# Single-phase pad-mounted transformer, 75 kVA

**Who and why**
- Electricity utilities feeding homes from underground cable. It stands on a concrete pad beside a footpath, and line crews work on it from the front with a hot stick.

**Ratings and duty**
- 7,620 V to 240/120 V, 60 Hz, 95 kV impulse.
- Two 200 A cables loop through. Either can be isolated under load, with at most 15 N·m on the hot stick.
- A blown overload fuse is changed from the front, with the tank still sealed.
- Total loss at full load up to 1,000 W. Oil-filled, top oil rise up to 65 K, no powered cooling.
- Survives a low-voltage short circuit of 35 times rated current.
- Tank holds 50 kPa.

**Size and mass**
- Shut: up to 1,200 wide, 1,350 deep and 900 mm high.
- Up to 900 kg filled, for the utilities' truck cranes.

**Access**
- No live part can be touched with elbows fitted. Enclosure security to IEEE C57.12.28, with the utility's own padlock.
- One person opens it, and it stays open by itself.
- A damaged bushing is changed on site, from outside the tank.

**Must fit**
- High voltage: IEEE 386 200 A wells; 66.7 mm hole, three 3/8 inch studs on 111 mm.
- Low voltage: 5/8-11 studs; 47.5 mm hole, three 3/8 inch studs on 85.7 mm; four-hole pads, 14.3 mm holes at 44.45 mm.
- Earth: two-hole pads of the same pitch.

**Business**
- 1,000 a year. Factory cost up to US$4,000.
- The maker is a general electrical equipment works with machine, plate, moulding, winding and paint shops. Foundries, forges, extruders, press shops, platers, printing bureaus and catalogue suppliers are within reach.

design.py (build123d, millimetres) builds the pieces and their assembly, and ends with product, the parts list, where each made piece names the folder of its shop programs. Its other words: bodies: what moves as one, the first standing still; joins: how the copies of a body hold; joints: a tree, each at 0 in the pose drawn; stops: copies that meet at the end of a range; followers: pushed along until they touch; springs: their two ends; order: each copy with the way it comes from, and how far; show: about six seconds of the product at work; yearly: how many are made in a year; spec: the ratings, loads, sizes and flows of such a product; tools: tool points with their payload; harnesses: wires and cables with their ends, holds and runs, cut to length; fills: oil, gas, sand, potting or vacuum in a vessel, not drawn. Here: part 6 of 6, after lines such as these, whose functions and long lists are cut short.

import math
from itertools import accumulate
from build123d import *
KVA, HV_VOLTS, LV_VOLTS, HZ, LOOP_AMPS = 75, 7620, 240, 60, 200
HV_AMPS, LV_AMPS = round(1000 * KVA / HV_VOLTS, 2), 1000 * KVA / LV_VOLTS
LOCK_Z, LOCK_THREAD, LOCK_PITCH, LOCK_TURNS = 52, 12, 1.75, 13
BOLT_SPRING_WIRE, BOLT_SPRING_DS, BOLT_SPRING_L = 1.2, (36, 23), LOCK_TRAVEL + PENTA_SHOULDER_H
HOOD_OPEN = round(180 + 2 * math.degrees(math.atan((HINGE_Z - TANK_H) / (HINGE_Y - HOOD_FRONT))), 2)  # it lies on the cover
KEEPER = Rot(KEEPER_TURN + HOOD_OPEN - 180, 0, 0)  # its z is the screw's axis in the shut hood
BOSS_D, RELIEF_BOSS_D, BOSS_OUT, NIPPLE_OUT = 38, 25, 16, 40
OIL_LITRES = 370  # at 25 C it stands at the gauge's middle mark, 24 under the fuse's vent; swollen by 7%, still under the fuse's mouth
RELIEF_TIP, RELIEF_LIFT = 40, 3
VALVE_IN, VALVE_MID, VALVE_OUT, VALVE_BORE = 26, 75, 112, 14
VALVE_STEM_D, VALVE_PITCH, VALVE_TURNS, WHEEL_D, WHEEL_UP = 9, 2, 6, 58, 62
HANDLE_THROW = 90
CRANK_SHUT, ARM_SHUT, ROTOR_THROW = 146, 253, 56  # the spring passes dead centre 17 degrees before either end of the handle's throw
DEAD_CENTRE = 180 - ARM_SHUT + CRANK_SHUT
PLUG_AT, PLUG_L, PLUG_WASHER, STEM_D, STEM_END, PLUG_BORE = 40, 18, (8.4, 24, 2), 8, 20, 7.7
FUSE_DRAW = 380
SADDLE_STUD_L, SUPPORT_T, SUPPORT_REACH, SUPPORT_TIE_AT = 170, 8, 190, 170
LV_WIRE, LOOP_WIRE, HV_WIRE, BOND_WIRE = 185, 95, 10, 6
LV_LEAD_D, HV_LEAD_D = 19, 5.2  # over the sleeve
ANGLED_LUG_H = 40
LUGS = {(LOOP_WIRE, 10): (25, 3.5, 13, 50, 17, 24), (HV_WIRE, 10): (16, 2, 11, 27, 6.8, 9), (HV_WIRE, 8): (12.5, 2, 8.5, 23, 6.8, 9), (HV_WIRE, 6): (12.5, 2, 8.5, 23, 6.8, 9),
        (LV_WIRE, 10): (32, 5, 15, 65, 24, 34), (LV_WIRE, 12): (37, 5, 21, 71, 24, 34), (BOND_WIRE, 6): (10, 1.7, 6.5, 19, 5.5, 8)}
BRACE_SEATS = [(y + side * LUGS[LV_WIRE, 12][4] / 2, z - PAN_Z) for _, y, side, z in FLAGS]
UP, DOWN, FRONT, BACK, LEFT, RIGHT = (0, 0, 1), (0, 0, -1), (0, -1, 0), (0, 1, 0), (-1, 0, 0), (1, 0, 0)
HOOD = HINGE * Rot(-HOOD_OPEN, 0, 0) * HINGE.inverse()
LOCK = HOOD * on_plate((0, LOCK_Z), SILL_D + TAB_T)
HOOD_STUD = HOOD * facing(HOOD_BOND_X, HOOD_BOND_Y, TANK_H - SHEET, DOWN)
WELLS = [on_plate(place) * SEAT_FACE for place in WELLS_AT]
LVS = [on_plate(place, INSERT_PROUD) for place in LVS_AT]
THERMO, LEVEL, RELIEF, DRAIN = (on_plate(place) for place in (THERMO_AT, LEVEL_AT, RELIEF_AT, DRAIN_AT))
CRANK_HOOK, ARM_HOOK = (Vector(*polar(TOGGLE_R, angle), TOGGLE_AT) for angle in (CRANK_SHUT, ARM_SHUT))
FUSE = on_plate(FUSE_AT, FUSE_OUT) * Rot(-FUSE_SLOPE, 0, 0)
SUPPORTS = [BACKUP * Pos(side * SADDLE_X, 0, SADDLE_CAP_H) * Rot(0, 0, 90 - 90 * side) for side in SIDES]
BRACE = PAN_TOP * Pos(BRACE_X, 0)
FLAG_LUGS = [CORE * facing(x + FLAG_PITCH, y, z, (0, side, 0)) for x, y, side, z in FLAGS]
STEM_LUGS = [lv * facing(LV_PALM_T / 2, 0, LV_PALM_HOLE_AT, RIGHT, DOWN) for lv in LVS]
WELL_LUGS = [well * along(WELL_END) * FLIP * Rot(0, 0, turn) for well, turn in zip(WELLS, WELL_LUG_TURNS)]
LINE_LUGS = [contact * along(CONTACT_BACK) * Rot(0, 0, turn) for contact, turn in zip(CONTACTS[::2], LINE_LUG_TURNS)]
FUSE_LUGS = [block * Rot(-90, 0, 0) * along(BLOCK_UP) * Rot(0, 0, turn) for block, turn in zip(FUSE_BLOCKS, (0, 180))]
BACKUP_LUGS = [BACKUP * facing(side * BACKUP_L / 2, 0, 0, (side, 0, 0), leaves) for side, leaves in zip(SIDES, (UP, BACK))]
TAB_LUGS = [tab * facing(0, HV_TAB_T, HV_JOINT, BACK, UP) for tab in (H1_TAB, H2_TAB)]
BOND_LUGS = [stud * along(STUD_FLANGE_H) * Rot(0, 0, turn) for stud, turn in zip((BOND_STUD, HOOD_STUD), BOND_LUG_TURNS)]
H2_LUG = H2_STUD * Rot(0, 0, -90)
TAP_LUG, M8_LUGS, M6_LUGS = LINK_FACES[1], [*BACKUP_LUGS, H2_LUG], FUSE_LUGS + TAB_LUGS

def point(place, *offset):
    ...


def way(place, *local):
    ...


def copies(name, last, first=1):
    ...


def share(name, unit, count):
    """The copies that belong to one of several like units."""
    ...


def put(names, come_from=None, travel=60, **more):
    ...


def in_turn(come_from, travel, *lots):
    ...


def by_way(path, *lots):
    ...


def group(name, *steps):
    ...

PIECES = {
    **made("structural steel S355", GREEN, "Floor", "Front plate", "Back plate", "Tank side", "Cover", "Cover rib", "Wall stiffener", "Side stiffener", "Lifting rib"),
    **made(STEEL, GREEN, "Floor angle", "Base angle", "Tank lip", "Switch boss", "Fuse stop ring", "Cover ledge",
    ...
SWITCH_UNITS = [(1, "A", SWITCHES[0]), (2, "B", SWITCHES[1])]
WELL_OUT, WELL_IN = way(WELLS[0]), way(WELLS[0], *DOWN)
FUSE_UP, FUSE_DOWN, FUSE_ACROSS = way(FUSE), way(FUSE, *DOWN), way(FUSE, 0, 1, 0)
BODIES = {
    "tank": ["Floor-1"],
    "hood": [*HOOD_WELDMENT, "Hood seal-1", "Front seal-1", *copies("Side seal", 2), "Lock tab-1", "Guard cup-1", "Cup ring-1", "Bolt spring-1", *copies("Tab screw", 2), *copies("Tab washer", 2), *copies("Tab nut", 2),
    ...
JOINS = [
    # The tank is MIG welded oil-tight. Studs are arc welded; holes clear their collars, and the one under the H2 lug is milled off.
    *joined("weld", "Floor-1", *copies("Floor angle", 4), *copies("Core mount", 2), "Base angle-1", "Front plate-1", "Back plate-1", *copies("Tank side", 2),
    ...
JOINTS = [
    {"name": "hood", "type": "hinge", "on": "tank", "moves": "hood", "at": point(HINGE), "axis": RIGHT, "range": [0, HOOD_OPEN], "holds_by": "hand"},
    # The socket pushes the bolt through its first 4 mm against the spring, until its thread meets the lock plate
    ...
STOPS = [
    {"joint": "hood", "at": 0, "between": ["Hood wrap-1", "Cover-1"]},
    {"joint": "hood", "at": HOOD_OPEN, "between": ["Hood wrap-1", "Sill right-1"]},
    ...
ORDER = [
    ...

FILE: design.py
    *in_turn(UP, SADDLE_STUD_L + 5, copies("Fuse saddle", 2), "Backup fuse-1", copies("Saddle cap", 2)), *by_way([(RIGHT, 75), (UP, 200)], "Bar block-1"),
    *in_turn(UP, 30, copies("Lead support", 2), copies("Saddle washer", 4), copies("Saddle spring washer", 4), copies("Saddle nut", 4)),
    *in_turn(BACK, 25, ["Tap lug-1", *copies("HV lug M6", 4, 3)]), put(copies("HV lug M6", 2), FUSE_ACROSS, 25), put("HV lug M8-1", LEFT, 25), put(copies("HV lug M8", 3, 2), RIGHT, 25),
    *in_turn(BACK, 25, ["Switch terminal washer-4", *copies("Lead washer", 4, 3)], ["Switch terminal nut-4", *copies("Short lug screw", 2)]),
    *by_way([(FRONT, 12), (RIGHT, 300)], "Lug nut-1"), *by_way([(FRONT, 12), (LEFT, 300)], "Lug nut-2"),
    *in_turn(LEFT, 25, "Terminal washer-1", "Terminal nut-1"), *in_turn(RIGHT, 25, copies("Terminal washer", 3, 2), copies("Terminal nut", 3, 2)),
    *in_turn(FUSE_ACROSS, 25, copies("Lead washer", 2), copies("Lug screw", 2)),
    # Weld the cover on and leak-test its seam, then weld the hinge leaves before it; paint, fill under vacuum, and close the tank.
    # A bushing is changed from outside, drawn forward on its slack lead; for a switch or the backup fuse, a repair shop grinds the seam out
    group("cover", put("Cover-1"), put(copies("Cover rib", 2), DOWN)), put("@cover", UP), put(["Tank leaf left-1", "Tank leaf right-1"], UP),
    group("fuse holder", put("Fuse rod-1"), *in_turn(FUSE_UP, 80, "Seal washer-1", "Fuse seal-1", "Fuse cap-1", "Fuse stem-1"), put("Fuse cartridge-1", FUSE_DOWN, 30)),
    put("Drip tray-1", way(FUSE, 0, -1, 0), 30), put(copies("Tray screw", 2), FUSE_UP, 15), *by_way([(FUSE_DOWN, 7.5), (LEFT, 30)], "Tray nut-1"), *by_way([(FUSE_DOWN, 7.5), (RIGHT, 30)], "Tray nut-2"),
    put("@fuse holder", FUSE_UP, FUSE_DRAW), put("Fuse handle-1", RIGHT, 40), put("Cam pin-1", FUSE_ACROSS, 35),
    *in_turn(FRONT, 60, "Fill plug-1", ["Relief valve body-1", "Relief valve poppet-1"], "Nameplate-1"),
    put(copies("Lifting bolt", 2), LEFT), put(copies("Lifting bolt", 4, 3), RIGHT),
    *in_turn(FRONT, 60, copies("Jam nut", 3), "Ground strap-1", copies("Spade", 3), "Strap washer-1", "Ground bolt-1"), *in_turn(BACK, 25, "Ground washer-1", "Ground nut-1"),
    put(copies("Well cap", 2), WELL_OUT),
    # Sill and hood
    group("sill", put("Sill front-1"), put("Padlock eye-1", FRONT), put("Sill left-1", LEFT), put("Sill right-1", RIGHT), put("Sill spacer-1", RIGHT), put("Sill spacer-2", LEFT),
          put("Hold-down cleat-1", RIGHT), put("Hold-down cleat-2", LEFT), put("Port grommet-1", RIGHT, 20), put("Lock plate-1", BACK), put(copies("Carriage bolt", 6, 5), FRONT),
          *in_turn(BACK, 30, copies("Lock plate washer", 2), copies("Lock plate nut", 2))),
    put("@sill", FRONT),
    *(step for k, outward, inward in ((1, LEFT, RIGHT), (2, RIGHT, LEFT)) for step in (
        put([*share("Carriage bolt", k, 2), f"Lip screw-{k}"], outward, 40), *by_way([(inward, 25), (FRONT, 60)], share("Sill washer", k, 2), [*share("Sill nut", k, 2), f"Lip nut-{k}"]))),
    group("lock tab", put("Lock tab-1"), *in_turn(way(LOCK), 40, "Guard cup-1", "Bolt spring-1", "Penta bolt-1", "Cup ring-1")),
    group("hood", put("Hood front-1"), *in_turn(way(HOOD, *BACK), 100, ["Hood stiffener-1", "Front baffle-1"], "Hood wrap-1"), put(["Side baffle left-1", "Side baffle right-1", "Hood earth stud-1"], way(HOOD, *DOWN)),
          put("Front barrier-1", way(HOOD, *DOWN)), *in_turn(way(HOOD, *BACK), 40, "Groove floor-1", "Groove band-1"), put(copies("Hood leaf", 2), way(HOOD)),
          put("@lock tab", way(HOOD, *DOWN), 40), *by_way([(way(HOOD, *DOWN), 17), (way(HOOD, *FRONT), 50)], copies("Tab screw", 2)),
          *by_way([(way(HOOD, *heading), run) for heading, run in ((UP, 12), (BACK, 15), (DOWN, 11), (BACK, 60))], copies("Tab washer", 2), copies("Tab nut", 2))),
    put("@hood", UP), put(copies("Hinge pin", 2), LEFT, 90), put(copies("Hinge set screw", 2), way(HOOD * KEEPER), 10),
    put("Hood seal-1", way(HOOD, *BACK), 40), put(["Front seal-1", *copies("Side seal", 2)], way(HOOD, *DOWN), 40),
    put("Bond lug-1", FRONT, 40), put("Bond lug-2", way(HOOD_STUD), 45), *in_turn(FRONT, 40, "Earth washer-1", "Earth nut-1"), *in_turn(way(HOOD_STUD), 45, "Earth washer-2", "Earth nut-2"),
]


def lug_end(section, on, lug, place):
    sold_as = PIECES[lug.rsplit("-", 1)[0]]["bought"]
    stud = int(sold_as.rsplit("M", 1)[1])
    flat, reach, tube = LUGS[section, stud][2:5]
    mouth, out = ((flat + tube / 2, 0, ANGLED_LUG_H), UP) if "angled" in sold_as else ((reach, 0, tube / 2), RIGHT)
    return {"on": on, "drawn": lug, "by": f"ring M{stud}", "mm2": section, "at": point(place, *mouth), "out": way(place, *out)}


def lead(name, net, section, kind, amps, after, start, end, *route, cover="brown sleeve", dressed=True, **holds):
    """One wire between two lugs; start and end are (what it bolts to, its lug, the lug's place), and the route its lengths, points and ties."""
    via = ["a", *route, "b"]
    return {"name": name, "after": after, "ends": {"a": lug_end(section, *start), "b": lug_end(section, *end)}, "holds": holds,
            "runs": [{"via": via, "cover": cover, "dressed": dressed} if cover else via], "wires": [[net, "a.1", "b.1", f"{section} mm2 {kind}", amps]]}


def lead_tie(k, height):
    return {"tie": f"Lead support-{k}", "at": point(SUPPORTS[k - 1], 0, SUPPORT_TIE_AT, height), "along": BACK}


def lv_lead(k, net, bar, *route):
    """From a flag on the coil through the brace, and in a slack bow to the bushing."""
    seat = point(BRACE, 0, *BRACE_SEATS[k - 1])
    start = (bar, f"Flag lug-{k}", FLAG_LUGS[k - 1])
    return lead(f"{net} lead", net, LV_WIRE, "PTFE white", LV_AMPS, f"Stem lug-{k}", start, (f"LV stem-{k}", f"Stem lug-{k}", STEM_LUGS[k - 1]),
                *route, dressed=False, cleat={"by": "Brace cap-1", "at": seat, "along": RIGHT, "after": "Brace cap-1"})


# Supply: 7620 V, 60 Hz, one phase and earthed neutral, by elbows in the wells H1A and H1B; the loop carries up to 200 A from one to the other.
# HV, 9.84 A: well, load-break switch, loop link, bayonet fuse, backup fuse, HV winding, H2 stud, tank, ground bracket.
# LV, 312.5 A: X1, inner winding, X2 (strapped to the tank), outer winding, X3. Gauges and valves need no supply.
# The leads of the five bushings are long enough to draw each 90 forward, where its lug is unbolted outside the tank.
HARNESSES = [
    lead("H1A lead", "H1A", LOOP_WIRE, "PTFE white", LOOP_AMPS, "Switch lug-1", ("Well stud-1", "Well lug-1", WELL_LUGS[0]), ("Fixed contact-1", "Switch lug-1", LINE_LUGS[0]), 240, (-262, 140, 175), (-238, 175, 250), dressed=False),
    lead("H1B lead", "H1B", LOOP_WIRE, "PTFE white", LOOP_AMPS, "Switch lug-2", ("Well stud-2", "Well lug-2", WELL_LUGS[1]), ("Fixed contact-3", "Switch lug-2", LINE_LUGS[1]), 240, (-122, 150, 378), (-150, 185, 425), dressed=False),
    lead("Tap lead", "LOOP", HV_WIRE, "PTFE white", HV_AMPS, "HV lug M8-3", ("Loop link-1", "Tap lug-1", TAP_LUG), ("Fuse contact block-2", "HV lug M6-2", FUSE_LUGS[1]), 273,
         (-370, 200, 595), (-300, 246, 570)),
    lead("Fuse lead", "FUSED", HV_WIRE, "PTFE white", HV_AMPS, "HV lug M8-3", ("Fuse contact block-1", "HV lug M6-1", FUSE_LUGS[0]), ("Backup fuse-1", "HV lug M8-1", BACKUP_LUGS[0]),
         136, (-55, 195, 584), "tie", 220, (-105, 335, 580), tie=lead_tie(1, SUPPORT_T + HV_LEAD_D / 2)),
    lead("H1 lead", "H1", HV_WIRE, "PTFE white", HV_AMPS, "HV lug M8-3", ("Backup fuse-1", "HV lug M8-2", BACKUP_LUGS[1]), ("HV tab-1", "HV lug M6-3", TAB_LUGS[0]),
         189, (110, 540, 525), "tie", 173, (32, 655, 495), tie=lead_tie(2, -HV_LEAD_D / 2)),
    lead("H2 lead", "H2", HV_WIRE, "PTFE white", HV_AMPS, "HV lug M8-3", ("HV tab-2", "HV lug M6-4", TAB_LUGS[1]), ("H2 stud-1", "HV lug M8-3", H2_LUG), 198),
    lv_lead(1, "X1", "Inner start bar-1", 48, "cleat", 305, (280, 305, 468), (320, 235, 468)),
    lv_lead(2, "X3", "Outer finish bar-1", 48, "cleat", 238, (265, 205, 372), (335, 205, 345)),
    lv_lead(3, "X2", "Outer start bar-1", 100, "cleat", 430, (290, 260, 415), (380, 270, 300), (394, 205, 215)),
    lead("Hood bond", "PE", BOND_WIRE, "flex green-yellow", 0, "Bond lug-2", ("Earth stud-1", "Bond lug-1", BOND_LUGS[0]), ("Hood earth stud-1", "Bond lug-2", BOND_LUGS[1]), 235,
         (-425, -30, 735), (-405, -36, 775), (-400, 0, 815), (-385, 32, 806), cover=None),
]

product = {
    "name": "Single-phase pad-mounted transformer, 75 kVA",
    "yearly": 1000,
    "pieces": PIECES,
    "bodies": BODIES,
    "joins": JOINS,
    "joints": JOINTS,
    "stops": STOPS,
    "followers": [{"joint": "fuse cap", "between": ["Fuse cap-1", "Fuse handle-1"], "toward": 1},  # the rubber plug pushes it against the cams
                  *({"joint": f"kicker {name}", "between": [f"Kicker lever-{k}", f"Switch crank-{k}"], "toward": -1} for k, name, _ in SWITCH_UNITS)],  # by its weight
    "springs": [*({"copy": f"Toggle spring-{k}", "from": [f"handle {name}", point(place, CRANK_HOOK)], "to": [f"rotor {name}", point(place, ARM_HOOK)]} for k, name, place in SWITCH_UNITS),
                {"copy": "Bolt spring-1", "from": ["hood", point(LOCK)], "to": ["lock bolt", point(LOCK, 0, 0, BOLT_SPRING_L)]},
                {"copy": "Fuse seal-1", "from": ["fuse holder", point(FUSE, 0, 0, PLUG_AT)], "to": ["fuse cap", point(FUSE, 0, 0, PLUG_AT + PLUG_L)]}],
    "fills": [{"in": "Floor-1", "of": "mineral oil", "litres": OIL_LITRES}],
    "harnesses": HARNESSES,
    "order": ORDER,
    "show": [
        {"move": {"switch A": DEAD_CENTRE - 4, "switch B": DEAD_CENTRE - 4}, "seconds": 0.6},
        {"move": {"switch A": HANDLE_THROW, "switch B": HANDLE_THROW, "contacts A": ROTOR_THROW, "contacts B": ROTOR_THROW}, "seconds": 0.15},
        {"move": {"relief valve": RELIEF_LIFT, "fuse latch": 90}, "seconds": 0.5},
        {"move": {"relief valve": 0, "fuse holder": FUSE_DRAW, "drain valve": 360 * VALVE_TURNS / 2}, "seconds": 0.8},
        {"move": {"fuse holder": 0, "drain valve": 0}, "seconds": 0.7},
        {"move": {"fuse latch": 0, "switch A": 10, "switch B": 10}, "seconds": 0.6},
        {"move": {"switch A": 0, "switch B": 0, "contacts A": 0, "contacts B": 0}, "seconds": 0.15},
        {"move": {"hood": HOOD_OPEN}, "seconds": 1.5},
        {"move": {"lock bolt": 360 * LOCK_TURNS}, "seconds": 0.5},
        {"move": {"lock bolt": 0}, "seconds": 0.4},
        {"move": {"hood": 0}, "seconds": 1.3},
    ],
    "spec": {
        "grams": 790000,
        "volts": HV_VOLTS, "amps": LV_AMPS, "hz": HZ, "ka": 12, "bil_kv": 95, "watts_lost": 900, "cooling": "ONAN", "use": "outdoor",  # ka: above the 35 times rated current that IEEE C57.12.00 asks it to bear
        "loads": [{"in": "Floor-1", "bar": 0.5}],
        "flows": [{"of": "mineral oil", "bar": 0.5, "in": point(DRAIN, 0, 0, -10), "out": point(DRAIN, 0, 0, VALVE_OUT - 15), "open": {"drain valve": 360 * VALVE_TURNS}, "shut": {"drain valve": 0}, "bore": 8},
                  {"of": "air", "bar": 0.69, "in": point(RELIEF, 0, 0, 6), "out": point(RELIEF, 0, -9, BOSS_OUT + 15), "open": {"relief valve": RELIEF_LIFT}, "shut": {"relief valve": 0}}],
        "mates": [*([f"Bushing well-{k}", "bushing well", point(place), WELL_OUT] for k, place in enumerate(WELLS, 1)),
                  *([f"LV bushing-{k}", "bushing 5/8", point(place), FRONT] for k, place in enumerate(LVS, 1)),
                  *([f"Spade-{k}", "NEMA pad 4"] for k in (1, 2, 3)),
                  *([f"Ground bracket-{k}", "NEMA pad 2"] for k in (1, 2))],
        "swap": {"pull": FUSE_UP, "grip": "Fuse handle-1", "release": "fuse latch", "live": True, "tools": True},
    },
}
